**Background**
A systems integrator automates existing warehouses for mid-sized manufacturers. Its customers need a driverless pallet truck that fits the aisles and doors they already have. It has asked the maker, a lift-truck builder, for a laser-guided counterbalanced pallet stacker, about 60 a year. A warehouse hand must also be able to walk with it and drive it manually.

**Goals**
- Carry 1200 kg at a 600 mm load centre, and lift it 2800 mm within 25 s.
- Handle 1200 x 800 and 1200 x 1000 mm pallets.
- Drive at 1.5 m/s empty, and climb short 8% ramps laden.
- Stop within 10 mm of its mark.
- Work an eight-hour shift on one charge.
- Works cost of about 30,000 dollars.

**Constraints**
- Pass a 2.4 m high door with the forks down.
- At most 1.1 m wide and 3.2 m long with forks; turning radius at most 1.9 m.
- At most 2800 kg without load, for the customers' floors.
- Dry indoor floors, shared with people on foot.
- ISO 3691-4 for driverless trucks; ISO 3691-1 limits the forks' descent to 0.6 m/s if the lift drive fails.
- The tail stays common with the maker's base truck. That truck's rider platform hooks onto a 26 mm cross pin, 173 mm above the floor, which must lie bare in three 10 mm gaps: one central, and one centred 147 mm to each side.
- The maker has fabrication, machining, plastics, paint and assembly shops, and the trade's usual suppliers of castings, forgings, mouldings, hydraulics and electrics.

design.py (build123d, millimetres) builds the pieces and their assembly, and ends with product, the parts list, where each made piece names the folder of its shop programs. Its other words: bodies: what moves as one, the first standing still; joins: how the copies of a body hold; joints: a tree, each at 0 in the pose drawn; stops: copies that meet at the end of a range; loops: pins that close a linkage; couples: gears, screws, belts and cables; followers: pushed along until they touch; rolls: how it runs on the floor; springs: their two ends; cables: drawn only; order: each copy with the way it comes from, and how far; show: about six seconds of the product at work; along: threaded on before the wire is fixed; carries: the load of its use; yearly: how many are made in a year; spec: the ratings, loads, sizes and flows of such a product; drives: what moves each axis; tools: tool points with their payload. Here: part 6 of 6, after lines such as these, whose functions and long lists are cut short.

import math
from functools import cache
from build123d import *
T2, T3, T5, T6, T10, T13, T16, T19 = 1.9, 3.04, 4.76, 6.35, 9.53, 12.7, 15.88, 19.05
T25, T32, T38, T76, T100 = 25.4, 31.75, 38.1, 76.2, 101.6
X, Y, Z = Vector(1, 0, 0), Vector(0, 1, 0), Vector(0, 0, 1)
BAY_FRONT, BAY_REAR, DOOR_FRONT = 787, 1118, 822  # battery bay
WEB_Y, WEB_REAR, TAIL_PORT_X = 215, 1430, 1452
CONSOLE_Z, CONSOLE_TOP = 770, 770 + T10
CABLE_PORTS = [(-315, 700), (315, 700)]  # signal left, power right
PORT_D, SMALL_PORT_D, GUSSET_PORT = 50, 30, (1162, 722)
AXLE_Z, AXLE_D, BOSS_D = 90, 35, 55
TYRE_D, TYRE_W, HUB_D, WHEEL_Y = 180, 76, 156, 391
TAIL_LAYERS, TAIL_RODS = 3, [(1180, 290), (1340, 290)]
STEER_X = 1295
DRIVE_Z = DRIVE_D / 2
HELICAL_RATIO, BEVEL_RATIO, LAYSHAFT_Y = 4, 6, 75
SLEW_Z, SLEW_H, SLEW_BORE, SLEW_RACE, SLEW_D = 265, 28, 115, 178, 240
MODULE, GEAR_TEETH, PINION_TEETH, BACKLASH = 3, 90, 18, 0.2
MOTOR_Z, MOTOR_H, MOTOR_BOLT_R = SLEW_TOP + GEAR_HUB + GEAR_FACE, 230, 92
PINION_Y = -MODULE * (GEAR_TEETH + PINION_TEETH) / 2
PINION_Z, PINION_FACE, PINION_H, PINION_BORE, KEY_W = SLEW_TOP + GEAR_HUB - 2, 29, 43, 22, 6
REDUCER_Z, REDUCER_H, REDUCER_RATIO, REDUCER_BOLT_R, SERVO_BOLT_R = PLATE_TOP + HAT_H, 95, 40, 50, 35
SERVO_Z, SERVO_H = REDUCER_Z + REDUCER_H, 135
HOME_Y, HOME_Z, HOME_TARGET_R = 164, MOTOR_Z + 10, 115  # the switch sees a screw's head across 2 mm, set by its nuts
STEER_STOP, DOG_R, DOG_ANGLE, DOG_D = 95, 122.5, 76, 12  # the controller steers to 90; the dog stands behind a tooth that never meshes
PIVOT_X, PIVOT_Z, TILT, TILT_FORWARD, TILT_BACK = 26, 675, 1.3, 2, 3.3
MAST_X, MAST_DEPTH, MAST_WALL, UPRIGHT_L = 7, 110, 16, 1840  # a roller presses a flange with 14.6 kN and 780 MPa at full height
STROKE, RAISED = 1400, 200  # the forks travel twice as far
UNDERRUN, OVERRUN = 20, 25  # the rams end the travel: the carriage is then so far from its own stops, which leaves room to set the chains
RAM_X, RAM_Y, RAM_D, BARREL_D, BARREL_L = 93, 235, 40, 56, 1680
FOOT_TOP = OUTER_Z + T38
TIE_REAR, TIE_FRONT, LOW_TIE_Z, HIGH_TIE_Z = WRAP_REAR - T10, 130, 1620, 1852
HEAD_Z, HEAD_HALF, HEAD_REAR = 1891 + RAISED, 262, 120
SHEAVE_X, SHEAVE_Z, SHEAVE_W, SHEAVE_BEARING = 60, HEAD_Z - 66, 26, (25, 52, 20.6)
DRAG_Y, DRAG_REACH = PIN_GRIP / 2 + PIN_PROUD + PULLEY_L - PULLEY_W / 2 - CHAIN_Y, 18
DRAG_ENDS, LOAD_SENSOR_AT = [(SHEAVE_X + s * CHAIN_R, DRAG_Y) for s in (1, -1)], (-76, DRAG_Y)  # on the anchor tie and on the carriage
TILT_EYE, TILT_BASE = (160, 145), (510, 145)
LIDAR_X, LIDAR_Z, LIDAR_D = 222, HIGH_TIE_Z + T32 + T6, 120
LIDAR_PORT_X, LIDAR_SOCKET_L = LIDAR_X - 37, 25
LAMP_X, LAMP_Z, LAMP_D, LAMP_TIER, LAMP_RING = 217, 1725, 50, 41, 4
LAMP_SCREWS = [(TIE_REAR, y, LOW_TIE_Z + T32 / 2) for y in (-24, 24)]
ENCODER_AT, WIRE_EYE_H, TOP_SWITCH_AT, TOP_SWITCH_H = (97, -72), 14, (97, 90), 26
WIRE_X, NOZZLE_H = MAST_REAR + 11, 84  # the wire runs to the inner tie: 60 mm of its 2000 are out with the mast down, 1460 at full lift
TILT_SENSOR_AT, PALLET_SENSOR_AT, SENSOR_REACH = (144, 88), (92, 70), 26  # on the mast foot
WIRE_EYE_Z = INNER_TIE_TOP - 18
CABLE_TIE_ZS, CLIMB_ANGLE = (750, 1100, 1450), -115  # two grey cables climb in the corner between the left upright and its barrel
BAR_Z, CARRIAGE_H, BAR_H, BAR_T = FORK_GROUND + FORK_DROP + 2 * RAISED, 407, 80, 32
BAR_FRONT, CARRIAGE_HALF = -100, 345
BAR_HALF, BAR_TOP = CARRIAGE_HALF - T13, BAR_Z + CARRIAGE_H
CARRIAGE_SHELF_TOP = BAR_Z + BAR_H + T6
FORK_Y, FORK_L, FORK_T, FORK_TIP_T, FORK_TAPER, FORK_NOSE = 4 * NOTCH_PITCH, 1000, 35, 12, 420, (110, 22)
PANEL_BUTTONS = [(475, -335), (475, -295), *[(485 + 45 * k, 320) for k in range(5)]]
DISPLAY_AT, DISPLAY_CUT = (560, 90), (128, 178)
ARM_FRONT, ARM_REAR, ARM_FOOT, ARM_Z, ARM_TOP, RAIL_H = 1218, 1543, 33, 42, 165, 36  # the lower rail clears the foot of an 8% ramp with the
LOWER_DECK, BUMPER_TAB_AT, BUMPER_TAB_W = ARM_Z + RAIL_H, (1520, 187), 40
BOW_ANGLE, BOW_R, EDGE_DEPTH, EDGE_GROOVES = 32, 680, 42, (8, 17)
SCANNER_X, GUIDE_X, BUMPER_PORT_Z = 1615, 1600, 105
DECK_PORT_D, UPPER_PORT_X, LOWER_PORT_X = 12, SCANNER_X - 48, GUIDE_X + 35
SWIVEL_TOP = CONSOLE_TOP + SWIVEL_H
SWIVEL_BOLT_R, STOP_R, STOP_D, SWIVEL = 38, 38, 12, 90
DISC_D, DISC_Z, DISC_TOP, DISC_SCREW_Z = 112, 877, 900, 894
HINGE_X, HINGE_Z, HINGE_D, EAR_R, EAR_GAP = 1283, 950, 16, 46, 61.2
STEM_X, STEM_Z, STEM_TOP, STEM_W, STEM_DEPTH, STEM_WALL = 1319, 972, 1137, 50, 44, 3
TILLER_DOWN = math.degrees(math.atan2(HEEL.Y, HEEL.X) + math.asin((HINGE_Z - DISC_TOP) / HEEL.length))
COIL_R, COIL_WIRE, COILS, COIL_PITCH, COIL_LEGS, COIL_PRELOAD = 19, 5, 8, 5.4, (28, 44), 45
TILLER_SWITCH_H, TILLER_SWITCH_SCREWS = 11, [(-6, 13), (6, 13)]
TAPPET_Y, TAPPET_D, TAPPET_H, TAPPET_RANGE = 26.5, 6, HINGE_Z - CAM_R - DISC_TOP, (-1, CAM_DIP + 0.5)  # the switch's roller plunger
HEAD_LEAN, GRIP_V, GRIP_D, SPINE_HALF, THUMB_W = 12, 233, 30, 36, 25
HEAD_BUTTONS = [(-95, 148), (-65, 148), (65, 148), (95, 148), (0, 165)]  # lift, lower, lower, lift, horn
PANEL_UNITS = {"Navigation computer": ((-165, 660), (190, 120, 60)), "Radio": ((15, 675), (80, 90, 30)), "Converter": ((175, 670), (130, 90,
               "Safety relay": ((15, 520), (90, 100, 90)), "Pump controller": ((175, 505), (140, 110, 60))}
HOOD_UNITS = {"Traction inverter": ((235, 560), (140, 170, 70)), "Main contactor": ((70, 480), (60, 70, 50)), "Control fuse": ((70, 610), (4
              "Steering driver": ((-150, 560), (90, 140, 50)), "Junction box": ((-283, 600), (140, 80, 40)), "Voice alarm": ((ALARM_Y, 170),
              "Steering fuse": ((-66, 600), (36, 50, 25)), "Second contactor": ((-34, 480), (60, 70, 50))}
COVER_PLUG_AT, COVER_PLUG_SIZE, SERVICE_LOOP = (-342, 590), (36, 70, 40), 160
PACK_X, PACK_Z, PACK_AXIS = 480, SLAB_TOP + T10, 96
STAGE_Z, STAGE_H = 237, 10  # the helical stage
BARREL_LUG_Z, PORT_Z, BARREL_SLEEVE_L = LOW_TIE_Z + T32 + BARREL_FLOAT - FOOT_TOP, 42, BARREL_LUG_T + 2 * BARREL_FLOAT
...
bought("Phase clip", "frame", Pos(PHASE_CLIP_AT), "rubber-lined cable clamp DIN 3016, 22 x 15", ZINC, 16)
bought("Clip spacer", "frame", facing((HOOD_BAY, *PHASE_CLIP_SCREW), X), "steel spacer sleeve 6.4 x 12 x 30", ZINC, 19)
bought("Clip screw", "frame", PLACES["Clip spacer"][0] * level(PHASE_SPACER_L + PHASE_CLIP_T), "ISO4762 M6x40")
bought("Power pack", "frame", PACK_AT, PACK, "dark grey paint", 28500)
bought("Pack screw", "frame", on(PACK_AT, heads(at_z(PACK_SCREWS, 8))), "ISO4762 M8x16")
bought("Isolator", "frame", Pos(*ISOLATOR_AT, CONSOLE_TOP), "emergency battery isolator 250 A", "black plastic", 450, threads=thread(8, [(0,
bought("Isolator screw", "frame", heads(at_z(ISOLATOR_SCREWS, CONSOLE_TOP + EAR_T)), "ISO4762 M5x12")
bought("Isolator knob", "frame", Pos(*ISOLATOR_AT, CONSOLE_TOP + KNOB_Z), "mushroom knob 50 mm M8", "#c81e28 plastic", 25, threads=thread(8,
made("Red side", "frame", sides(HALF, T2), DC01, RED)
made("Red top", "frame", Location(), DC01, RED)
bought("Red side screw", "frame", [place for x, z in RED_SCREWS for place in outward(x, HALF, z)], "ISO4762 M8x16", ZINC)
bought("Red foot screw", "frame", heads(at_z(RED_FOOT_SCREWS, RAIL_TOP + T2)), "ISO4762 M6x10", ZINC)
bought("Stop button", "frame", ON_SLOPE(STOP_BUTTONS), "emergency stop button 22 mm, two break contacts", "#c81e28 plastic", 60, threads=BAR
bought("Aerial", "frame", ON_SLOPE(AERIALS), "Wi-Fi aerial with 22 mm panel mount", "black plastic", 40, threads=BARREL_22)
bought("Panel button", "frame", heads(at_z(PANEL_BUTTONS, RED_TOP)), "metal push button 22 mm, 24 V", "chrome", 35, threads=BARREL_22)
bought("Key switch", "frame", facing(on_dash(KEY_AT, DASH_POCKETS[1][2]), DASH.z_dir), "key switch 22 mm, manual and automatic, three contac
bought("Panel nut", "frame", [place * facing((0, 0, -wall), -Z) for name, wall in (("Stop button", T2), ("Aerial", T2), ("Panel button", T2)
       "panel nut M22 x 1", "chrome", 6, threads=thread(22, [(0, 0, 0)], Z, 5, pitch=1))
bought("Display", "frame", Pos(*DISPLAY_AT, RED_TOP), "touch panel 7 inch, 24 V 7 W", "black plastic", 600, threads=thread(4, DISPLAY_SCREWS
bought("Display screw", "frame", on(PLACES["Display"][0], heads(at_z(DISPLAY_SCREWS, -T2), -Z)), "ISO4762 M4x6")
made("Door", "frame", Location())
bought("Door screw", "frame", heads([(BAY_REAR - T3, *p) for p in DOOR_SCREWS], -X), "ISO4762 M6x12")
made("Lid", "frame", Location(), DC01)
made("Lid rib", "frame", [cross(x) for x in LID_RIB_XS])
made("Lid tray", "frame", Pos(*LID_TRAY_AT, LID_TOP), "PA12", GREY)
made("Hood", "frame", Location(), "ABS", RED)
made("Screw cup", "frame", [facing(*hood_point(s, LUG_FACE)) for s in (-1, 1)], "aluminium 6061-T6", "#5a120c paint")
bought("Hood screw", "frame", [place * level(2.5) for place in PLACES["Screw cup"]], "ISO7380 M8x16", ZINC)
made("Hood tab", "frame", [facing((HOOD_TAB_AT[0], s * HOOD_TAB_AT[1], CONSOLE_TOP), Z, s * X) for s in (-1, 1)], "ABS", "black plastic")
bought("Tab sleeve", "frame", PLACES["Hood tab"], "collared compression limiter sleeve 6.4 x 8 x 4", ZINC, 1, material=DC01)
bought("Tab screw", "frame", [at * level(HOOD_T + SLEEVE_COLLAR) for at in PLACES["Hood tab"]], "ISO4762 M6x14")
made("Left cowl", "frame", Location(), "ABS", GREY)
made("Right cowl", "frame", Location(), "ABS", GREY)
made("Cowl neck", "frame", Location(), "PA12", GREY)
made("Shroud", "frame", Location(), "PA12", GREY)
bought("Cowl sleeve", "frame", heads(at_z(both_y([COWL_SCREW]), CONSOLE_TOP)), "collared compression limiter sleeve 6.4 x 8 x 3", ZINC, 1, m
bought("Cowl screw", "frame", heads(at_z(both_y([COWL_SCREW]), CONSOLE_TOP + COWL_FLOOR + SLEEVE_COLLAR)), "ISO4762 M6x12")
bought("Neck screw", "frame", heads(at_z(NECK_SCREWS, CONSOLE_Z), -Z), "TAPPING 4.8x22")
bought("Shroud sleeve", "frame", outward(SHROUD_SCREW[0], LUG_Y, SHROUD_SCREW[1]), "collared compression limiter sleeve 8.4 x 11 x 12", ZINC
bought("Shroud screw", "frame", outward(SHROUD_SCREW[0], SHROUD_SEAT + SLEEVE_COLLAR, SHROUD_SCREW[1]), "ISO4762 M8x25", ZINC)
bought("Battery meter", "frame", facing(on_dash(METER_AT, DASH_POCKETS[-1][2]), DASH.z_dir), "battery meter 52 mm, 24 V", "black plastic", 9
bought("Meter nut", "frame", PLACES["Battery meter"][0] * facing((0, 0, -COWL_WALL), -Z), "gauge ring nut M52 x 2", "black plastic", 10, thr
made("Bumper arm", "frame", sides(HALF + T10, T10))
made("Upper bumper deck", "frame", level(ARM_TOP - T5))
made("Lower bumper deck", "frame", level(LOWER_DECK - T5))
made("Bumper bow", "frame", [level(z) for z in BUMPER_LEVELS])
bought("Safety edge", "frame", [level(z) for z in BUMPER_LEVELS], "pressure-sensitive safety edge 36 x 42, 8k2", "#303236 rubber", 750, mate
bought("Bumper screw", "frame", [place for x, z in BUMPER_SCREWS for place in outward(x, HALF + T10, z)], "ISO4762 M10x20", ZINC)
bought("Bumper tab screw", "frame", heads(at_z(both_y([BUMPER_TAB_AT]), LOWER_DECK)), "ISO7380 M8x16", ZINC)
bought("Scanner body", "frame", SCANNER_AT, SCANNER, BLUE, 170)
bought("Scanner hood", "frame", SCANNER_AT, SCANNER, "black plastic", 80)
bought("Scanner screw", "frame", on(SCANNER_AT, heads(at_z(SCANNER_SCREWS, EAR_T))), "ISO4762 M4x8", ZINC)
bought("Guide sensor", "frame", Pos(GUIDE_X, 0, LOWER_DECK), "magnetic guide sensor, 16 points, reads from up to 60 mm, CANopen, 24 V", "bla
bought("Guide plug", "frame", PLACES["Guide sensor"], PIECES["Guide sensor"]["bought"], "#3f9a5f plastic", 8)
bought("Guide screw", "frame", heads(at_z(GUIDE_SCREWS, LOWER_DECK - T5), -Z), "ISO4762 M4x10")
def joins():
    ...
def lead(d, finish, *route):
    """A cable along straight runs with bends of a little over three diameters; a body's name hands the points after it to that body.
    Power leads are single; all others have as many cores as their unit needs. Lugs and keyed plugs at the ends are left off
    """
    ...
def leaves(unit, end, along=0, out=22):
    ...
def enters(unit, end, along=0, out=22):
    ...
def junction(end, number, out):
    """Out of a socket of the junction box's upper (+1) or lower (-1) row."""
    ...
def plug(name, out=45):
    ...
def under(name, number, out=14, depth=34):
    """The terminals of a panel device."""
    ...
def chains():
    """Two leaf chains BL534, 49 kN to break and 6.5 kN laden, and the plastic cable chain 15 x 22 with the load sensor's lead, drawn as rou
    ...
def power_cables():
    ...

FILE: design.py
def signal_cables():
    black, grey = "black rubber", "grey rubber"
    (y, z), (gx, gz) = CABLE_PORTS[0], GUSSET_PORT
    head = lambda u, v, w=0: (GRIP * Pos(u, v, w)).position
    valves = [[(PACK_AT * Pos(*p, PACK_AXIS + up)).position for up in (112, 135)] for p in SOLENOIDS]
    tunnel = lambda k: [(305 + 11 * k, -62, 626 - 8 * k), (305 + 11 * k, -62, 146 - 10 * k), (215, -62, 146 - 10 * k), "mast"]
    tied = lambda k: (Vector(RAM_X, -RAM_Y) + Vector(31.6, 3.4 - 6.8 * k).rotate(Axis.Z, CLIMB_ANGLE))
    climb = lambda k: [(190 - 8 * k, -96, 200), (130, -190, 270 - 14 * k), (128, -255, 330 - 14 * k), (100, -274, 400 - 14 * k), tied(k) + Z * 480, tied(k) + Z * (1586 + 12 * k),
                       *[(*p, 1604 + 10 * k) for p in ((116, -282), (146, -245), (146, -85))]]
    to_cover = lambda k: [(x, COVER_PLUG_AT[0] + 4 - 8 * (k % 2), z - 7 * (k // 2)) for x, z in (
        (BAY_FRONT - COVER_PLUG_SIZE[2], 597), (680 + 7 * (k // 2), 597), (680 + 7 * (k // 2), 597 - SERVICE_LOOP), (635 - 7 * (k // 2), 597 - SERVICE_LOOP), (635 - 7 * (k // 2), 680))]
    to_bumper = lambda k: [*junction(-1, k, 42 - 7 * k), (1395, 8 * k - 348, 506 + 7 * k), (TAIL_PORT_X, 6 * k - 9, 506 + 7 * k), (TAIL_PORT_X, 6 * k - 9, BUMPER_PORT_Z), (1520, 6 * k - 9, BUMPER_PORT_Z)]
    edge_x = BOW[1][0] - BOW_R * (1 / math.cos(math.radians(BOW_ANGLE)) - 1) + T5
    trunks = [junction(1, k, 0)[0].Y for k in (1, 2)]
    return [
        lead(5, black, *leaves("Converter", 1, -30, 26), *enters("Navigation computer", 1, 60, 21)), lead(5, black, *leaves("Converter", 1, -52, 22), *enters("Radio", 1, 25, 17)),
        lead(5, black, *leaves("Converter", -1, -52, 22), *enters("Safety relay", 1, 12, 21)), lead(5, black, *plug("supply"), (724, -110, 585), (724, 140, 585), *enters("Converter", -1, -35, 34)),
        lead(5, grey, *leaves("Navigation computer", 1, 82, 17), *enters("Radio", 1, -25, 17)),
        lead(5, grey, *leaves("Cover plug", -1, 9, 20), *enters("Navigation computer", -1, -87, 65)),
        lead(5, grey, *to_cover(0), (680, DISPLAY_AT[1], 746), (DISPLAY_AT[0] + DISPLAY_CUT[0] / 2 - 0.5, DISPLAY_AT[1], 746)),
        lead(5, grey, *plug("computer"), (724, -145, 576), *enters("Navigation computer", -1, 20, 18)),
        lead(5, grey, *leaves("Navigation computer", -1, 78, 18), (675, -87, 576), (675, 120, 590), *enters("Pump controller", 1, -55, 24)),
        lead(5, grey, *plug("safety"), (724, -115, 420), *enters("Safety relay", -1, 8, 44)),
        *[lead(4, black, *leaves("Radio", -1, 20 * k - 20, 24), (692 - 7 * k, -60, 630), (692 - 7 * k, -335 - 7 * k, 652), *enters("Cover plug", 1, 7 - 7 * k, 21)) for k in (0, 1)],
        *[lead(4, black, *to_cover(way), *under("Aerial", k, 50)[::-1]) for k, way in ((1, 5), (2, 4))],
        lead(6, black, *leaves("Safety relay", 1, -12, 20), (677, -40, 632), (677, -350, 652), *enters("Cover plug", 1, -8, 21)),
        *[lead(5, black, *to_cover(way), *under("Stop button", k, 40)[::-1]) for k, way in ((1, 3), (2, 2))],
        lead(4, black, *plug("buttons", 24), (745, -200, 505), *enters("Cover plug", -1, 0, 44)), lead(4, black, *to_cover(1), *under("Panel button", 1, 31)[::-1]),
        lead(4, black, *to_cover(6), *under("Panel button", 3, 31)[::-1]),
        lead(4, black, *leaves("Safety relay", -1, 24, 22), *[(PACK_AT * Pos(PRESSURE_SWITCH_END)).position + X * out for out in (45, 0)]),
        lead(4, black, *plug("pressure", 125), *[(PACK_AT * Pos(PRESSURE_SENSOR_END)).position + X * out for out in (45, 0)]),
        *[lead(4, black, *under("Panel button", k, 16), *under("Panel button", k + 1, 16)[::-1]) for k in (1, *range(3, len(PANEL_BUTTONS)))],
        lead(5, black, *plug("valves", 110), (659, -150, 607), *valves[0][::-1]), *[lead(5, black, *a, *b[::-1]) for a, b in zip(valves, valves[1:])],
        lead(5, black, *plug("height", 150), (619, -185, 610), *tunnel(2), (170, ENCODER_AT[1], 135), (ENCODER_AT[0] + 30, ENCODER_AT[1], 135)),
        lead(5, black, "mast", (ENCODER_AT[0], ENCODER_AT[1] + 29, 172), (ENCODER_AT[0], PALLET_SENSOR_AT[1] - 19, 172)),
        lead(5, black, "mast", (PALLET_SENSOR_AT[0] + 22, 80, 172), (TILT_SENSOR_AT[0], 80, 172), (TILT_SENSOR_AT[0], 80, FOOT_TOP + 22)),
        lead(6, grey, *plug("mast", 135), (634, -215, 610), *tunnel(1), *climb(1), (185, -65, LOW_TIE_Z - 6), (LAMP_X, -42, LAMP_SCREWS[0][2]), (LAMP_X, -14, LAMP_SCREWS[0][2])),
        lead(7, grey, *leaves("Navigation computer", 1, -20, 24), (650, -185, 750), (600, -120, 650), *tunnel(0), *climb(0), (182, -50, LOW_TIE_Z - 16), (182, -22, 1690), (LIDAR_PORT_X, 0, 1730), (LIDAR_PORT_X, 0, LIDAR_Z - LIDAR_SOCKET_L)),
        lead(4, black, "mast", (LAMP_X, 14, LAMP_SCREWS[0][2]), (LAMP_X, 50, LAMP_SCREWS[0][2]), (180, TOP_SWITCH_AT[1], 1665), (TOP_SWITCH_AT[0] + 30, TOP_SWITCH_AT[1], 1665)),
        lead(4, black, "mast", (LAMP_X, -11, 1660), (LAMP_X, -55, 1660), (180, DRAG_Y, 1665), (DRAG_ENDS[0][0] + 9, DRAG_Y, 1665)),
        lead(4, black, "carriage", (DRAG_ENDS[1][0] - 9, DRAG_Y, CARRIAGE_SHELF_TOP + 8), (LOAD_SENSOR_AT[0] + 15, DRAG_Y, CARRIAGE_SHELF_TOP + 8)),
        lead(9, grey, *plug("drives"), (724, trunks[0], 542), (724, trunks[0], z), *junction(1, 1, 48)[::-1]),
        lead(10, black, *leaves("Safety relay", -1, -8, 34), (700, trunks[1], 430), (700, trunks[1], z), *junction(1, 2, 48)[::-1]),
        lead(5, grey, *junction(1, 7, 18), *enters("Steering driver", 1, -28, 34)),
        lead(5, grey, *leaves("Steering driver", 1, -8, 102), (gx - 11, -130, gz + 15), (gx - 11, 135, gz + 15), (gx - 26, 165, gz + 15), (gx - 26, 177, gz - 30), *enters("Traction inverter", 1, -58, 12)),
        lead(4, black, *junction(-1, 7, 70), (1190, -195, 470), (1190, -90, 420), *enters("Second contactor", -1, -10, 19)),
        lead(4, black, *junction(-1, 6, 76), (1196, -205, 464), (1196, -90, 413), (1196, 30, 413), *enters("Main contactor", -1, 0, 19)),
        lead(4, black, *junction(-1, 5, 82), (1202, -215, 458), (1202, -90, 406), (1202, 180, 406), *enters("Traction inverter", -1, 0, 55)),
        lead(4, black, *junction(-1, 4, 163), *enters("Voice alarm", 1, 0, 169)),
        lead(4, black, *junction(1, 5, 40), *under("Battery meter", 1, 70, 36)[::-1]),
        lead(4, black, *junction(1, 6, 40), (gx + 14, -180, gz + 8), (gx + 14, -90, gz + 8), (gx + 16, -30, gz + 28),
             (gx + 16, 30, gz + 28), (gx + 9, 66, gz + 17), (gx + 9, 135, gz + 17), (gx + 30, 190, gz + 8), *under("Key switch", 1, 75)[::-1]),
        lead(4, black, (STEER_X, HOME_Y + 28, HOME_Z), (STEER_X, HOME_Y + 55, HOME_Z), (STEER_X, HOME_Y + 55, 392), (1165, HOME_Y, 392), (1165, -90, 392), *enters("Steering driver", -1, 10, 92)),
        lead(5, black, *to_bumper(0), (UPPER_PORT_X, 0, BUMPER_PORT_Z), (UPPER_PORT_X, 0, ARM_TOP + 20), (SCANNER_X - 30, 0, ARM_TOP + 20)),
        lead(4, black, *to_bumper(1), (1600, 0, BUMPER_PORT_Z), (1630, 0, BUMPER_LEVELS[1] + RAIL_H / 2), (edge_x, 0, BUMPER_LEVELS[1] + RAIL_H / 2)),
        lead(4, black, *to_bumper(2), (LOWER_PORT_X, 0, BUMPER_PORT_Z), (LOWER_PORT_X, 0, ARM_Z + RAIL_H / 2), (edge_x, 0, ARM_Z + RAIL_H / 2)),
        lead(4, black, *to_bumper(3), (GUIDE_X + 21, 9, BUMPER_PORT_Z + 9), (GUIDE_X + 21, 9, LOWER_DECK + GUIDE_PLUG_TOP)),
        lead(5, black, "tiller", head(0, GRIP_V - 15), head(0, 140), head(13, 105), head(13, 2), (STEM_X - 2, 13, 1070), (STEM_X - 4, 0, 1000), "tiller foot", (STEM_X - 4, 0, 929), (STEER_X, 0, 909),
             "frame", (STEER_X, 0, 734), (gx, -30, 734), (gx, -240, 734), *junction(1, 4, 60)[::-1]),
        lead(3.5, black, "tiller foot", *[(HINGE_X - 7, 19, DISC_TOP + TILLER_SWITCH_H + up) for up in (0, 12)], (STEER_X - 1, 4.1, DISC_TOP + TILLER_SWITCH_H + 12),
             "frame", (STEER_X - 1, 4.1, 741), (gx - 2, -30, 741), (gx - 2, -250, 741), *junction(1, 3, 80)[::-1]),
        lead(3, black, (STEER_X, -24, CONSOLE_Z - SENSOR_H), (STEER_X, -24, 738), (gx + 8, -45, 726), (gx + 8, -290, 726), *junction(1, 0, 72)[::-1]),
        lead(3, black, "tiller", head(0, GRIP_V + 24, -6), *[head(0, GRIP_V + v, BELLY_LEAD_W) for v in (24, -28)], head(0, GRIP_V - 28, 0.5), head(0, GRIP_V - 15, 0.5)),
        *[lead(3, black, "tiller", head(u, v, button_face(u) + 18), head(u, v, 4), *([head(math.copysign(2, u), v, 4)] if u else []), head(math.copysign(2, u), GRIP_V - 14.5, 4 if u else -4)) for u, v in HEAD_BUTTONS]]


def hoses():
    """Two lift hoses DN6 and two tilt hoses DN5 for 225 bar, drawn as cables without their couplings"""
    ports = [(PACK_AT * Pos(-72, y, z)).position for y, z in HOSE_PORTS]
    tilt_ports = [[(TILT_AXIS * Pos(out, 0, z)).position for out in (100, 46)] for z in (150, 85)]
    lift = [lead(12, "black rubber", port, port - X * 50, (port.X - 50, s * 47, 175), (195, s * 47, 175), "mast", (160, s * 120, 165), (RAM_X, s * 150, FOOT_TOP + PORT_Z),
                 (RAM_X, s * (RAM_Y - BURST_FACE), FOOT_TOP + PORT_Z)) for s, port in zip((-1, 1), ports)]
    return lift + [lead(10, "black rubber", port, port - X * out, (port.X - out, port.Y, 310), "tilt barrel", *end) for port, out, end in zip(ports[2:], (62, 36), tilt_ports)]


DRAW_WIRE = lead(0.8, "steel", "mast", (WIRE_X, ENCODER_AT[1], FOOT_TOP + NOZZLE_H), "inner mast", (WIRE_X, ENCODER_AT[1], WIRE_EYE_Z - 4))


# ---------------------------------------------------------------- order of assembly

def put(name, way=Z, travel=100, *numbers):
    """One step for all the copies named; a way of several moves is a path."""
    names = [c for n in name.split(" + ") for c in ([n] if n[0] == "@" else copies(n, *numbers))]
    return [{"put": names, **({"path": [list(Vector(move)) for move in way]} if isinstance(way, list) else {"from": list(way), "travel": travel})}]

def each(name, way=Z, travel=100):
    return [step for k in range(len(PLACES[name])) for step in put(name, way, travel, k + 1)]


def from_sides(name, travel=100, sign=1):
    """The left copies from the left, and the right ones from the right."""
    left = [k + 1 for k, at in enumerate(PLACES[name]) if k % 2 == 0]
    return put(name, -sign * Y, travel, *left) + put(name, sign * Y, travel, *[k + 1 for k in left])


def driven(name, travel=60, sign=1):
    """Each screw, nut or pin along its own axis."""
    ways = {}
    for k, at in enumerate(PLACES[name]):
        ways.setdefault(tuple(round(sign * v, 5) for v in Plane(at).z_dir), []).append(k + 1)
    return [step for way, numbers in ways.items() for step in put(name, Vector(way), travel, *numbers)]


def first(name, *numbers):
    return [{"put": put(name, Z, 0, *numbers)[0]["put"]}]


def group(name, *steps):
    return [{"group": name, "steps": [step for part in steps for step in part]}]


def order():
    lifted = lambda height, back=400: [Z * height, X * back]
    chassis = [
        first("Floor plate"), from_sides("Side rail"), put("Cheek", Z, 250), from_sides("Axle boss", 100, -1), put("Cross plate", Z, 500), put("Tilt base lug", Z, 200), put("Front deck"),
        put("Front bulkhead", Z, 200), put("Rear bulkhead", X), put("Drive web", X), put("Tail floor", X, 400), put("Skirt", X, 400), put("Side wall", -Y), put("Door post", Y),
        put("Quarter panel", Y), put("Drive plate", X, 400), put("Steering stop"), put("Console gusset", X, 300), put("Console", X, 300), put("Cover lug", -X), put("Hood lug"), put("Shroud lug"),
        put("Cover stop", Y, 40, 1, 2), put("Cover stop", -Y, 40, 3, 4, 5, 6),
        put("Trunnion saddle"), from_sides("Wheel guard"), from_sides("Guard brace"), from_sides("Guard plate"), put("Platform lug", X, 200), put("Bumper tab", X),
        group("platform hinge", first("Platform pin"), from_sides("Long knuckle", 250), from_sides("Short knuckle")), put("@platform hinge", X)]
    wheels = [part for k, s in ((1, -1), (2, 1)) for part in (
        group(WHEELS[k - 1], first("Load hub", k), put("Load tyre", Y, 100, k), put("Wheel bearing outer + Wheel bearing inner", -s * Y, 40, 2 * k - 1), put("Bearing spacer", s * Y, 80, k),
              put("Wheel bearing outer + Wheel bearing inner", s * Y, 40, 2 * k), put("Wheel shim", -s * Y, 20, 2 * k - 1), put("Wheel shim", s * Y, 20, 2 * k),
              put("Wheel spacer", -s * Y, 20, 2 * k - 1), put("Wheel spacer", s * Y, 20, 2 * k)),
        put("@" + WHEELS[k - 1], -X, 250))] + [driven("Load axle", 160), driven("Axle lock screw"), driven("Axle plug")]
    tail_weights = [put("Tail rod", lifted(200)), *[put("Tail weight", lifted(350 - 100 * k), 0, 2 * k + 1, 2 * k + 2) for k in range(TAIL_LAYERS)],
                    put("Weight washer", Z, 60, 5, 6, 7, 8), put("Weight nut", Z, 60, 5, 6, 7, 8)]
    aft = Plane(GRIP).z_dir
    tiller = [
        group("swivel", first("Swivel housing"), put("Swivel bearing outer + Swivel bearing inner", -Z, 30, 1), put("Swivel bearing outer + Swivel bearing inner", Z, 30, 2), put("Swivel stop", Z, 30)),
        put("@swivel"), driven("Swivel screw"), put("Cowl neck", Z, 120), driven("Neck screw"),
        group("tiller foot", first("Tiller foot"), put("Tiller ear"), put("Tiller visor"), put("Swivel dog", -Z, 40), put("Ear peg", Y),
              put("Tiller switch + Tiller plunger", [Z * 5, X * 80]), driven("Tiller switch screw")), put("@tiller foot", Z, 160),
        put("Swivel circlip", -Z, 30), put("Tiller sensor + Sensor hub", -Z, 30), driven("Tiller sensor screw"), driven("Sensor grub screw", 20),
        group("coil", first("Spring arbor"), put("Tiller spring", Y, 60)),
        group("stem", first("Tiller stem"), from_sides("Stem lug", 30), from_sides("Stem bush", 20), put("@coil", -X, 80), put("Stem peg", Y, 70)),
        put("@stem", [X * 100, Z * 100]), put("Tiller pin", -Y), put("Tiller circlip", Y, 20),
        group("throttle", first("Throttle"), from_sides("Thumb control", 30)),
        group("head front", first("Head front"), driven("Head button", 30), driven("Button nut", 70)),
        group("tiller head", first("Head back"), put("@throttle", -aft, 60), put("Belly switch + Belly plunger", -aft, 40), put("@head front", -aft, 60), driven("Head screw"),
              put("Belly spring", Z, 30), put("Belly button", Z, 70), driven("Belly pin", 26)),
        put("@tiller head", Z, 60), driven("Stem screw")]
    past_servo = [X * 60, Y * -125, X * 350]
    drive = [
        *[put(unit, X, 400) for unit in HOOD_UNITS if unit not in ("Steering driver", "Voice alarm")], put("Hood unit screw", X, 400, 1, 2, 3, 4, 5, 6, 9, 10, 13, 14, 15, 16),
        put("Voice alarm", [X * 60, Z * -250]), put("Hood unit screw", [X * 60, Z * -250], 0, 11, 12),
        group("drive wheel", first("Drive rim"), put("Drive tyre", -Y)),
        group("drive unit", first("Gearbox housing + Gearbox input + Gearbox layshaft + Gearbox output"), put("@drive wheel", -Y, 150), driven("Wheel bolt"),
              put("Slewing inner ring + Slewing outer ring")),
        put("@drive unit", -Z, 320), driven("Slewing screw"), put("Bracket dowel", Z, 30),
        group("ring gear", first("Ring gear"), put("Steering dog", -Z, 40)), put("@ring gear", lifted(50)), driven("Gear screw", 110), driven("Home target screw", 40),
        group("steering", first("Steering bracket"), put("Reducer case + Reducer output + Reducer input"), driven("Reducer screw"), put("Pinion key", -Y, 10), put("Pinion", -Z, 60),
              driven("Pinion grub screw", 30), put("Servo stator + Servo rotor", Z, 50), driven("Servo screw", 20)),
        put("@steering", lifted(50)), put("Bracket screw", lifted(330)), put("Steering driver", past_servo),
        put("Hood unit screw", past_servo, 0, 7, 8), put("Traction stator + Traction rotor", lifted(60)), put("Motor screw", lifted(290)),
        put("Brake magnet + Brake disc", lifted(80)), driven("Brake screw", 70), put("Speed encoder + Encoder hub", lifted(25)), driven("Encoder screw", 20),
        group("home switch", first("Home bracket"), put("Home switch", Y, 60), driven("Home nut", 45)), put("@home switch", lifted(60)), driven("Home screw", 20),
        *[driven(name, 30, -1) for name in GROMMETS if name != "Deck grommet"], driven("Cable gland", 30), driven("Gland nut", 20), put("Isolator"), driven("Isolator screw", 20),
        driven("Clip spacer", 20), put("Phase clip", X, 40), driven("Clip screw", 50)]
    sheave = lambda k, s: [
        group(SHEAVES[k - 1], first("Sheave", k), put("Sheave bearing outer + Sheave bearing inner", s * Y, 30, k), put("Sheave spacer", -s * Y, 10, 2 * k - 1), put("Sheave spacer", s * Y, 10, 2 * k)),
        group(f"{SHEAVES[k - 1]} pin", first("Sheave pin", k), put("Pin flag", -s * Y, 20, k)), put("@" + SHEAVES[k - 1], -BACK, 200), put(f"@{SHEAVES[k - 1]} pin", -s * Y, 60),
        put("Keeper screw", -s * Y, 20, k)]
    inner_frame = [*[c for name in ("Inner foot", "Inner upright", "Inner tie", "Head beam", "Sheave hanger") for c in copies(name)],
                   *[c for name in ("Mast stub", "Roller shim", "Mast roller", "Outer shim", "Roller circlip") for c in copies(name, 3, 4)]]
    # The inner frame is laid in from the front, low enough for its ends to pass the rollers, and is then drawn out to its full stroke and a little more.
    # Each cylinder goes down past the head beam's end at a slight lean, and is swung upright in its notch of the anchor tie.
    laid_in, drawn_out, lean = [UP * -315, BACK * -250], dict.fromkeys(inner_frame, list(UP * 1300)), 1.7
    cylinders = [step | {"turn": {"at": list(leaned((RAM_X, s * (RAM_Y + BARREL_D / 2), LOW_TIE_Z + T32 / 2))), "axis": list(BACK), "angle": -s * lean}, "aside": drawn_out}
                 for k, s in ((1, -1), (2, 1)) for along in [UP.rotate(Axis((0, 0, 0), BACK), -s * lean)]
                 for step in put("Lift barrel + Lift ram", [along * 1560, s * Y * 10, along * 1800], 0, k)]
    anchors = lambda *k: [put("Chain anchor", UP, 130, *k), put("Anchor nut", -UP, 90, *k), put("Anchor lock nut", -UP, 90, *k)]
    mast = [
        group("inner mast", first("Inner foot"), put("Inner upright", UP), put("Inner tie", BACK), put("Head beam", BACK), put("Sheave hanger", -UP),
              put("Mast stub", -Y, 60, 3), put("Mast stub", Y, 60, 4),
              put("Roller shim", -Y, 40, 3), put("Roller shim", Y, 40, 4), put("Mast roller", -Y, 40, 3), put("Mast roller", Y, 40, 4),
              put("Outer shim", -Y, 20, 3), put("Outer shim", Y, 20, 4), put("Roller circlip", -Y, 20, 3), put("Roller circlip", Y, 20, 4)),
        group("carriage", first("Roller bracket", 1), put("Fork bar", -BACK), put("Roller bracket", BACK, 100, 2), from_sides("Carriage side"), put("Chain lug", BACK), put("Carriage shelf", BACK),
              from_sides("Carriage stub"), put("Roller shim", -Y, 40, 5, 7), put("Roller shim", Y, 40, 6, 8), from_sides("Carriage roller", 40),
              put("Outer shim", -Y, 20, 5, 7), put("Outer shim", Y, 20, 6, 8), put("Roller circlip", -Y, 20, 5, 7), put("Roller circlip", Y, 20, 6, 8), put("Anchor top nut", UP, 30, 3, 4), *anchors(3, 4)),
        group("mast", first("Mast foot"), put("Outer upright + Right outer upright", -BACK), put("Tilt lug", UP), put("Sensor post", UP), put("Mast belt", BACK),
              put("Left head wrap + Right head wrap", BACK, 120), put("Anchor tie", -UP, 100), put("Lidar tie", UP), from_sides("Trunnion"), put("Mast stub", Y, 60, 1), put("Mast stub", -Y, 60, 2),
              put("Roller shim", Y, 40, 1), put("Roller shim", -Y, 40, 2), put("Mast roller", Y, 40, 1), put("Mast roller", -Y, 40, 2),
              put("Outer shim", Y, 20, 1), put("Outer shim", -Y, 20, 2), put("Roller circlip", Y, 20, 1), put("Roller circlip", -Y, 20, 2),
              put("@inner mast", laid_in), cylinders, driven("Barrel foot screw", 70), driven("Barrel sleeve", 30), driven("Barrel lug screw", 50), driven("Burst valve", 50),
              put("Ram shim", BACK, 60), driven("Ram bolt", 70), put("@carriage", UP, 1700), *sheave(1, -1),
              put("Cable pulley", -BACK, 200), driven("Pulley screw", 70), *sheave(2, 1), put("Carriage stop", BACK), driven("Carriage stop screw", 50),
              put("Cable chain end", UP, 40), put("Load sensor", UP, 40), driven("Cable chain screw", 20),
              put("Anchor top nut", UP, 30, 1, 2), *anchors(1, 2), put("Top switch", UP, 40), driven("Top switch screw", 20), put("Height encoder", BACK), driven("Height encoder screw", 20),
              driven("Wire eye", 20), put("Pallet sensor", BACK), put("Tilt sensor", BACK), put("Mast sensor screw", [UP * 80, BACK * 250]),
              from_sides("Trunnion shim"), from_sides("Trunnion bush")),
        put("@mast", [Z * 30, X * -450]), put("Trunnion cap"), driven("Cap bolt"), driven("Grease nipple", 20),
        put("Tilt barrel + Tilt rod", [Z * 80, X * 170, Z * 700]), put("Clevis pin", [Y * -75, X * 180, Z * 750]), put("Pin circlip", Y, 20),
        group("lidar", first("Lidar shelf"), put("Lidar base + Lidar body + Lidar head + Lidar case screw", UP), driven("Lidar screw", 20)), put("@lidar", UP), driven("Shelf screw", 30),
        put("Lamp base + Green lamp + Amber lamp + Red lamp + Lamp ring", BACK), driven("Lamp screw", 20), put("Cable tie", BACK, 80)]
    front_bay = [
        put("Slab rod", Z, 400), each("Counterweight", Z, 800), put("Pack plate", Z, 500), put("Weight washer", Z, 60, 1, 2, 3, 4), put("Weight nut", Z, 60, 1, 2, 3, 4),
        group("panel", first("Electronics panel"), *[put(unit, -X, 30) for unit in PANEL_UNITS], driven("Panel unit screw", 20), driven("Standoff", 20), put("Controller board", -X, 30), driven("Board screw", 20)),
        put("@panel", [X * -60, Z * 500]), driven("Panel screw", 20), put("Cover plug", -X, 30), put("Cover plug screw", [X * -50, Z * 400]), put("Power pack", Z, 500), driven("Pack screw", 20)]
    battery = [
        put("Bed rod", Z, 820), put("Battery bed", Z, 820), each("Rear weight", Z, 720), put("Weight washer", Z, 60, 9, 10), put("Weight nut", Z, 60, 9, 10),
        put("Tray stop", Z, 720), driven("Tray screw", 40), group("battery", first("Tray floor"), put("Tray side"), from_sides("Tray end"), put("Cell", Z, 650)),
        put("@battery", Z, 720), put("Battery plug", -X, 40), driven("Plug screw", 20), put("Main fuse", -X, 40), driven("Fuse screw", 20), put("Door", Y), driven("Door screw", 20)]
    forks = [from_sides("Fork", 220), driven("Fork latch"), driven("Stop washer", 20), driven("Stop washer bolt", 30)]
    covers = [
        group("hood", first("Hood"), driven("Screw cup", 20), from_sides("Hood tab", 30, -1)), put("@hood", X, 350), driven("Hood screw", 30),
        driven("Tab sleeve", 20), driven("Tab screw", 30),
        group("left cowl", first("Left cowl"), driven("Battery meter", 50), driven("Meter nut", 45)), group("right cowl", first("Right cowl"), driven("Key switch", 50), put("Panel nut", -DASH.z_dir, 40, len(PLACES["Panel nut"]))),
        put("@left cowl", Z, 250), put("@right cowl", Z, 250), driven("Cowl sleeve", 80), driven("Cowl screw", 80), driven("Isolator knob", 30), put("Shroud", lifted(45, 250)), driven("Shroud sleeve", 40), driven("Shroud screw", 40),
        put("Left hinge cover", -Y, 70), put("Right hinge cover", Y, 70), driven("Collar screw", 20),
        group("red cover", first("Red top"), from_sides("Red side"), driven("Stop button", 50), driven("Aerial", 50), driven("Panel button", 50),
              put("Panel nut", -RED_SLOPE_PLANE.z_dir, 40, 1, 2, 3, 4), put("Panel nut", -Z, 40, *range(5, len(PLACES["Panel nut"]))), put("Display", Z, 50), driven("Display screw", 20)),
        put("@red cover", Z, 680), driven("Red side screw", 30), driven("Red foot screw", 20), group("lid", first("Lid"), put("Lid rib", -Z, 60), put("Lid tray", Z, 40)), put("@lid"),
        group("bumper", first("Lower bumper deck"), from_sides("Bumper arm"), put("Upper bumper deck"), put("Bumper bow", X), put("Safety edge", X),
              put("Deck grommet", Z, 20), put("Guide sensor + Guide plug", [Z * 28, X * -200]), driven("Guide screw", 20),
              put("Scanner body + Scanner hood"), driven("Scanner screw", 20)),
        put("@bumper", X, 350), driven("Bumper screw", 30), driven("Bumper tab screw", 25)]
    return [step for stage in (chassis, wheels, tail_weights, tiller, drive, mast, front_bay, battery, forks, covers) for part in stage for step in part]


# ---------------------------------------------------------------- the product

def joint(name, kind, on_body, moves, at, axis, span=None, **more):
    return {"name": name, "type": kind, "on": on_body, "moves": moves, "at": list(Vector(at)), "axis": list(Vector(axis)), **({"range": span} if span else {}), **more}


def couple(follows, drive, ratio, between, **more):
    return {"follows": follows, "drive": drive, "ratio": ratio, "between": between, **more}


PAYLOAD, LOAD_CENTRE = 1200, 600
LIFT, TILT_RANGE = [-RAISED, STROKE - RAISED], [-TILT_FORWARD - TILT, TILT_BACK - TILT]
CARRIAGE_RANGE = [LIFT[0] - UNDERRUN, LIFT[1] + OVERRUN]
LOAD_AT = leaned((BAR_FRONT - FORK_T - LOAD_CENTRE, 0, BAR_Z + BLADE_TOP))
SPRING_TIPS = [(PLACES["Tiller spring"][0] * Pos(COIL_R, y, z)).position for y, z in ((-COIL_LEGS[0], 0), (COIL_LEGS[1], 2 * COIL_HALF))]

product = {
    "name": "Laser-guided counterbalanced stacker AGV",
    "yearly": 60,
    "pieces": PIECES,
    "bodies": BODIES,
    "joins": joins(),
    "joints": [
        *[joint(wheel, "hinge", "frame", wheel, (0, s * (WHEEL_Y + TYRE_W / 2), AXLE_Z), Y) for s, wheel in zip((-1, 1), WHEELS)],
        joint("steer", "hinge", "frame", "steering head", (STEER_X, 0, SLEW_Z), Z, [-STEER_STOP, STEER_STOP]),
        joint("pinion", "hinge", "frame", "pinion", (STEER_X, PINION_Y, PINION_Z), Z),
        joint("servo rotor", "hinge", "frame", "servo rotor", (STEER_X, PINION_Y, SERVO_Z), Z),
        joint("traction", "hinge", "steering head", "drive wheel", (STEER_X, 0, DRIVE_Z), Y),
        joint("layshaft", "hinge", "steering head", "layshaft", (STEER_X, LAYSHAFT_Y, STAGE_Z), Z),
        joint("traction rotor", "hinge", "steering head", "traction rotor", (STEER_X, 0, MOTOR_Z), Z),
        joint("tilt", "hinge", "frame", "mast", (PIVOT_X, 0, PIVOT_Z), Y, TILT_RANGE),
        joint("tilt barrel", "hinge", "frame", "tilt barrel", (TILT_BASE[0], 0, TILT_BASE[1]), Y),
        joint("tilt rod", "slide", "tilt barrel", "tilt rod", (TILT_BASE[0], 0, TILT_BASE[1]), tilt_span(TILT).normalized(), [TILT_IN, TILT_OUT]),
        joint("lift", "slide", "mast", "inner mast", leaned((RAM_X, 0, HEAD_Z)), UP, LIFT),
        joint("carriage", "slide", "inner mast", "carriage", leaned((MAST_X, 0, BAR_TOP)), UP, CARRIAGE_RANGE),
        *[joint(sheave, "hinge", "inner mast", sheave, axis.position, Y) for sheave, axis in zip(SHEAVES, SHEAVE_AXES)],
        joint("cable pulley", "hinge", "inner mast", "cable pulley", leaned((SHEAVE_X, DRAG_Y, SHEAVE_Z)), Y),
        # The tiller only sets the steering servo's target; nothing but the hand turns it, and its spring raises it
        joint("tiller swivel", "hinge", "frame", "tiller foot", (STEER_X, 0, SWIVEL_TOP), Z, [-SWIVEL, SWIVEL], holds_by="hand"),
        joint("tiller", "hinge", "tiller foot", "tiller", (HINGE_X, 0, HINGE_Z), Y, [0, TILLER_DOWN]),
        joint("tiller plunger", "slide", "tiller foot", "tiller plunger", (HINGE_X, TAPPET_Y, DISC_TOP), Z, list(TAPPET_RANGE)),
        joint("belly button", "hinge", "tiller", "belly button", (HEAD * Pos(BELLY_PIVOT[0], 0, BELLY_PIVOT[1])).position, Y, [0, BELLY_SWING]),
        joint("belly plunger", "slide", "tiller", "belly plunger", PLACES["Belly switch"][0].position, Plane(GRIP).y_dir, [-PLUNGER_STROKE, 0])],
    "followers": [{"joint": "belly plunger", "between": ["Belly plunger-1", "Belly button-1"], "toward": 1},
                  {"joint": "tiller plunger", "between": ["Tiller plunger-1", "Stem lug-2"], "toward": 1}],
    "stops": [
        {"joint": "steer", "at": -STEER_STOP, "between": ["Steering dog-1", "Steering stop-1"]},
        {"joint": "steer", "at": STEER_STOP, "between": ["Steering dog-1", "Steering stop-2"]},
        *[{"joint": "lift", "at": end, "between": ["Lift ram-1", "Lift barrel-1"]} for end in LIFT],
        {"joint": "carriage", "at": CARRIAGE_RANGE[0], "between": ["Roller bracket-1", "Inner foot-1"]},
        {"joint": "carriage", "at": CARRIAGE_RANGE[1], "between": ["Roller bracket-1", "Carriage stop-1"]},
        *[{"joint": "tilt rod", "at": end, "between": ["Tilt rod-1", "Tilt barrel-1"]} for end in (TILT_IN, TILT_OUT)],
        {"joint": "tiller swivel", "at": -SWIVEL, "between": ["Swivel dog-1", "Swivel stop-1"]},
        {"joint": "tiller swivel", "at": SWIVEL, "between": ["Swivel dog-1", "Swivel stop-2"]},
        {"joint": "tiller", "at": 0, "between": ["Tiller stem-1", "Tiller visor-1"]},
        {"joint": "tiller", "at": TILLER_DOWN, "between": ["Tiller stem-1", "Tiller foot-1"]},
        {"joint": "belly button", "at": 0, "between": ["Belly button-1", "Head front-1"]},
        {"joint": "belly button", "at": BELLY_SWING, "between": ["Belly button-1", "Head back-1"]}],
    "loops": [{"between": ["tilt rod", "mast"], "at": list(leaned((TILT_EYE[0], 0, TILT_EYE[1]))), "axis": list(Y)}],
    "couples": [
        couple("pinion", "steer", -GEAR_TEETH / PINION_TEETH, ["Pinion-1", "Ring gear-1"]),
        couple("servo rotor", "pinion", REDUCER_RATIO, ["Reducer input-1", "Reducer output-1"], unit=True),
        couple("layshaft", "traction", BEVEL_RATIO, ["Gearbox layshaft-1", "Gearbox output-1"], unit=True),
        couple("traction rotor", "layshaft", -HELICAL_RATIO, ["Gearbox input-1", "Gearbox layshaft-1"], unit=True),
        {"follows": "carriage", "drive": "lift", "ratio": 1, "cable": True}],  # the lift chains double the rams' stroke at the forks
    "drives": [
        # Traction: 4.8 N m x 24 x 0.9, and 19.5 N m at the inverter's 250 A. Steering: 1.27 N m x 200 x 0.85, and twice that at the driver's 50 A.
        # Lift and tilt are driven by the power pack. Both rams lift, at 131 and 150 bar, though one is named;
        # the brakes of lift and tilt are seat valves that shut without current
        {"joint": "traction", "by": ["Traction stator-1", "Traction rotor-1"], "rated": 103, "peak": 420, "speed": 750, "brake": True},
        {"joint": "steer", "by": ["Servo stator-1", "Servo rotor-1"], "rated": 216, "peak": 430, "speed": 60},
        {"joint": "lift", "by": ["Lift barrel-1", "Lift ram-1"], "rated": 33000, "peak": 37700, "speed": 65, "brake": True},
        {"joint": "tilt", "by": ["Tilt barrel-1", "Tilt rod-1"], "rated": 15000, "peak": 19000, "speed": 2, "brake": True}],
    "tools": [{"on": "Fork-1", "at": list(LOAD_AT), "payload_kg": PAYLOAD}],
    "rolls": {"along": list(-X), "wheels": [["left wheel", "Load tyre-1"], ["right wheel", "Load tyre-2"], ["traction", "Drive tyre-1"]], "driven_by": "traction"},
    "springs": [{"copy": "Tiller spring-1", "from": ["tiller", list(SPRING_TIPS[0])], "to": ["tiller foot", list(SPRING_TIPS[1])]},
                *[{"copy": copy, "from": ["tiller", list(at.position)], "to": ["belly button", list((at * level(BELLY_SPRING_L)).position)]}
                  for copy, at in zip(copies("Belly spring"), PLACES["Belly spring"])]],
    # Traction rail: twelve cells, 24 V 210 Ah, on thin-wall 35 mm2 through the 350 A plug and the 250 A main fuse, both in the battery bay,
    #   and then the isolator, the control fuse's busbar and two contactors in series to
    #   the traction inverter (150 A from the battery for 250 A in the slow motor's phases, for two minutes: motor on three leads of 35 mm2,
    #     brake output 24 V 1.7 A, input for the speed encoder's square wave),
    #   the pump controller (130 A laden: pump motor on 35 mm2) and, on 10 mm2 through the 50 A steering fuse,
    #   the steering driver (servo on 3 x 4 mm2, its encoder, home switch). While the pump runs the inverter takes 50 A, so the rail carries 230 A at most.
    #   The return runs from the battery plug to the inverter's negative post, and on to pump controller and steering driver; the frame carries no current.
    # Control rail: from the 15 A control fuse and the pump controller's negative post, on 2.5 mm2, to the converter, 24 V 8 A,
    #   for computer, radio, display, safety relay and controller board.
    #   Computer: lidar, display and radio on Ethernet with their supply; board and pump controller on CAN.
    #   Board: four valve outputs of 0.6 A, three lamp outputs, five panel buttons, top switch, load sensor and pressure sensor, and from the safety relay
    #     the valves' supply and the signals for warning field and creep; height encoder, tilt sensor and pallet sensor on CAN.
    #   Its trunk to the junction box has eleven cores: 24 V, ground and CAN for inverter, steering driver, tiller head, meter and guide sensor;
    #     5 V and both channels of the tiller sensor; key, the tiller switch's signal contact and belly switch; the alarm's output.
    #   All leads of the red cover hang in a loop and end in the cover plug, which is opened from behind with the cover raised by 250.
    # Stop circuit: the safety relay has leads of its own to the stop buttons (two channels), the reset and override buttons (the first two panel buttons),
    #   the sin/cos outputs of the traction and steering encoders and the pressure switch. Its trunk of 25 cores brings an 8k2 input for each safety edge,
    #   the scanner's stop field and warning field, the mode key, the tiller switch's two break contacts and the contactors' mirror contacts.
    #   Its safe outputs feed each contactor's coil, the brake's supply and the valves' supply: when they drop, all drives are dead, the brake closes
    #   and the holding valve shuts. After a stop button, an edge or an overspeed they stay off until the reset is pressed and let go;
    #   a welded contactor bars that. The warning field is passed on to the board, and the truck slows and stops on its motor before the stop field is reached.
    #   With the key on manual the tiller switch takes the scanner's place, the belly switch drives the truck away from the operator,
    #   and the override, while it is held and for 10 s at most, lets it creep away from a pressed edge.
    # Safe speed (ISO 3691-4): the relay takes speed and direction from the two encoders, and a load from the pressure switch. It drops its outputs
    #   above 1.65 m/s empty, 1 m/s laden, and 0.3 m/s forks first or on override.
    # The pressure sensor weighs the load, and lifting stops at 110% of it. The brake gives 27 N m x 24 / 0.115 m = 5.6 kN, twice the laden truck's pull on 8%.
    #   Of 3670 kg laden, 555 stay on the braked wheel, and the tyre's grip of 0.6 is the limit: 1.2 m/s2 tiller first, 0.7 forks first.
    "cables": [*chains(), DRAW_WIRE, *hoses(), *power_cables(), *signal_cables()],
    "order": order(),  # screws without a lock nut are set with medium thread locker
    "show": [
        {"move": {"lift": -RAISED + 10, "tilt": -TILT}, "seconds": 0.8},
        {"move": {"traction": -300}, "seconds": 1},
        {"move": {"lift": LIFT[1], "tilt": TILT_RANGE[1]}, "seconds": 2},
        {"move": {"traction": 0, "lift": 0, "tilt": 0}, "seconds": 1.5},
        {"move": {"tiller": 45, "tiller swivel": 60, "steer": 60}, "seconds": 0.8},
        {"move": {"tiller": 0, "tiller swivel": 0, "steer": 0}, "seconds": 0.6}],
    "carries": [{"on": copies("Fork"), "newtons": round(PAYLOAD * 9.81)}],
    "spec": {"grams": 2200000, "volts": 24, "run_hours": 8,
             "loads": [{"joint": "tiller", "newtons": 400}, {"joint": "tiller swivel", "newtons": 300}]},
}
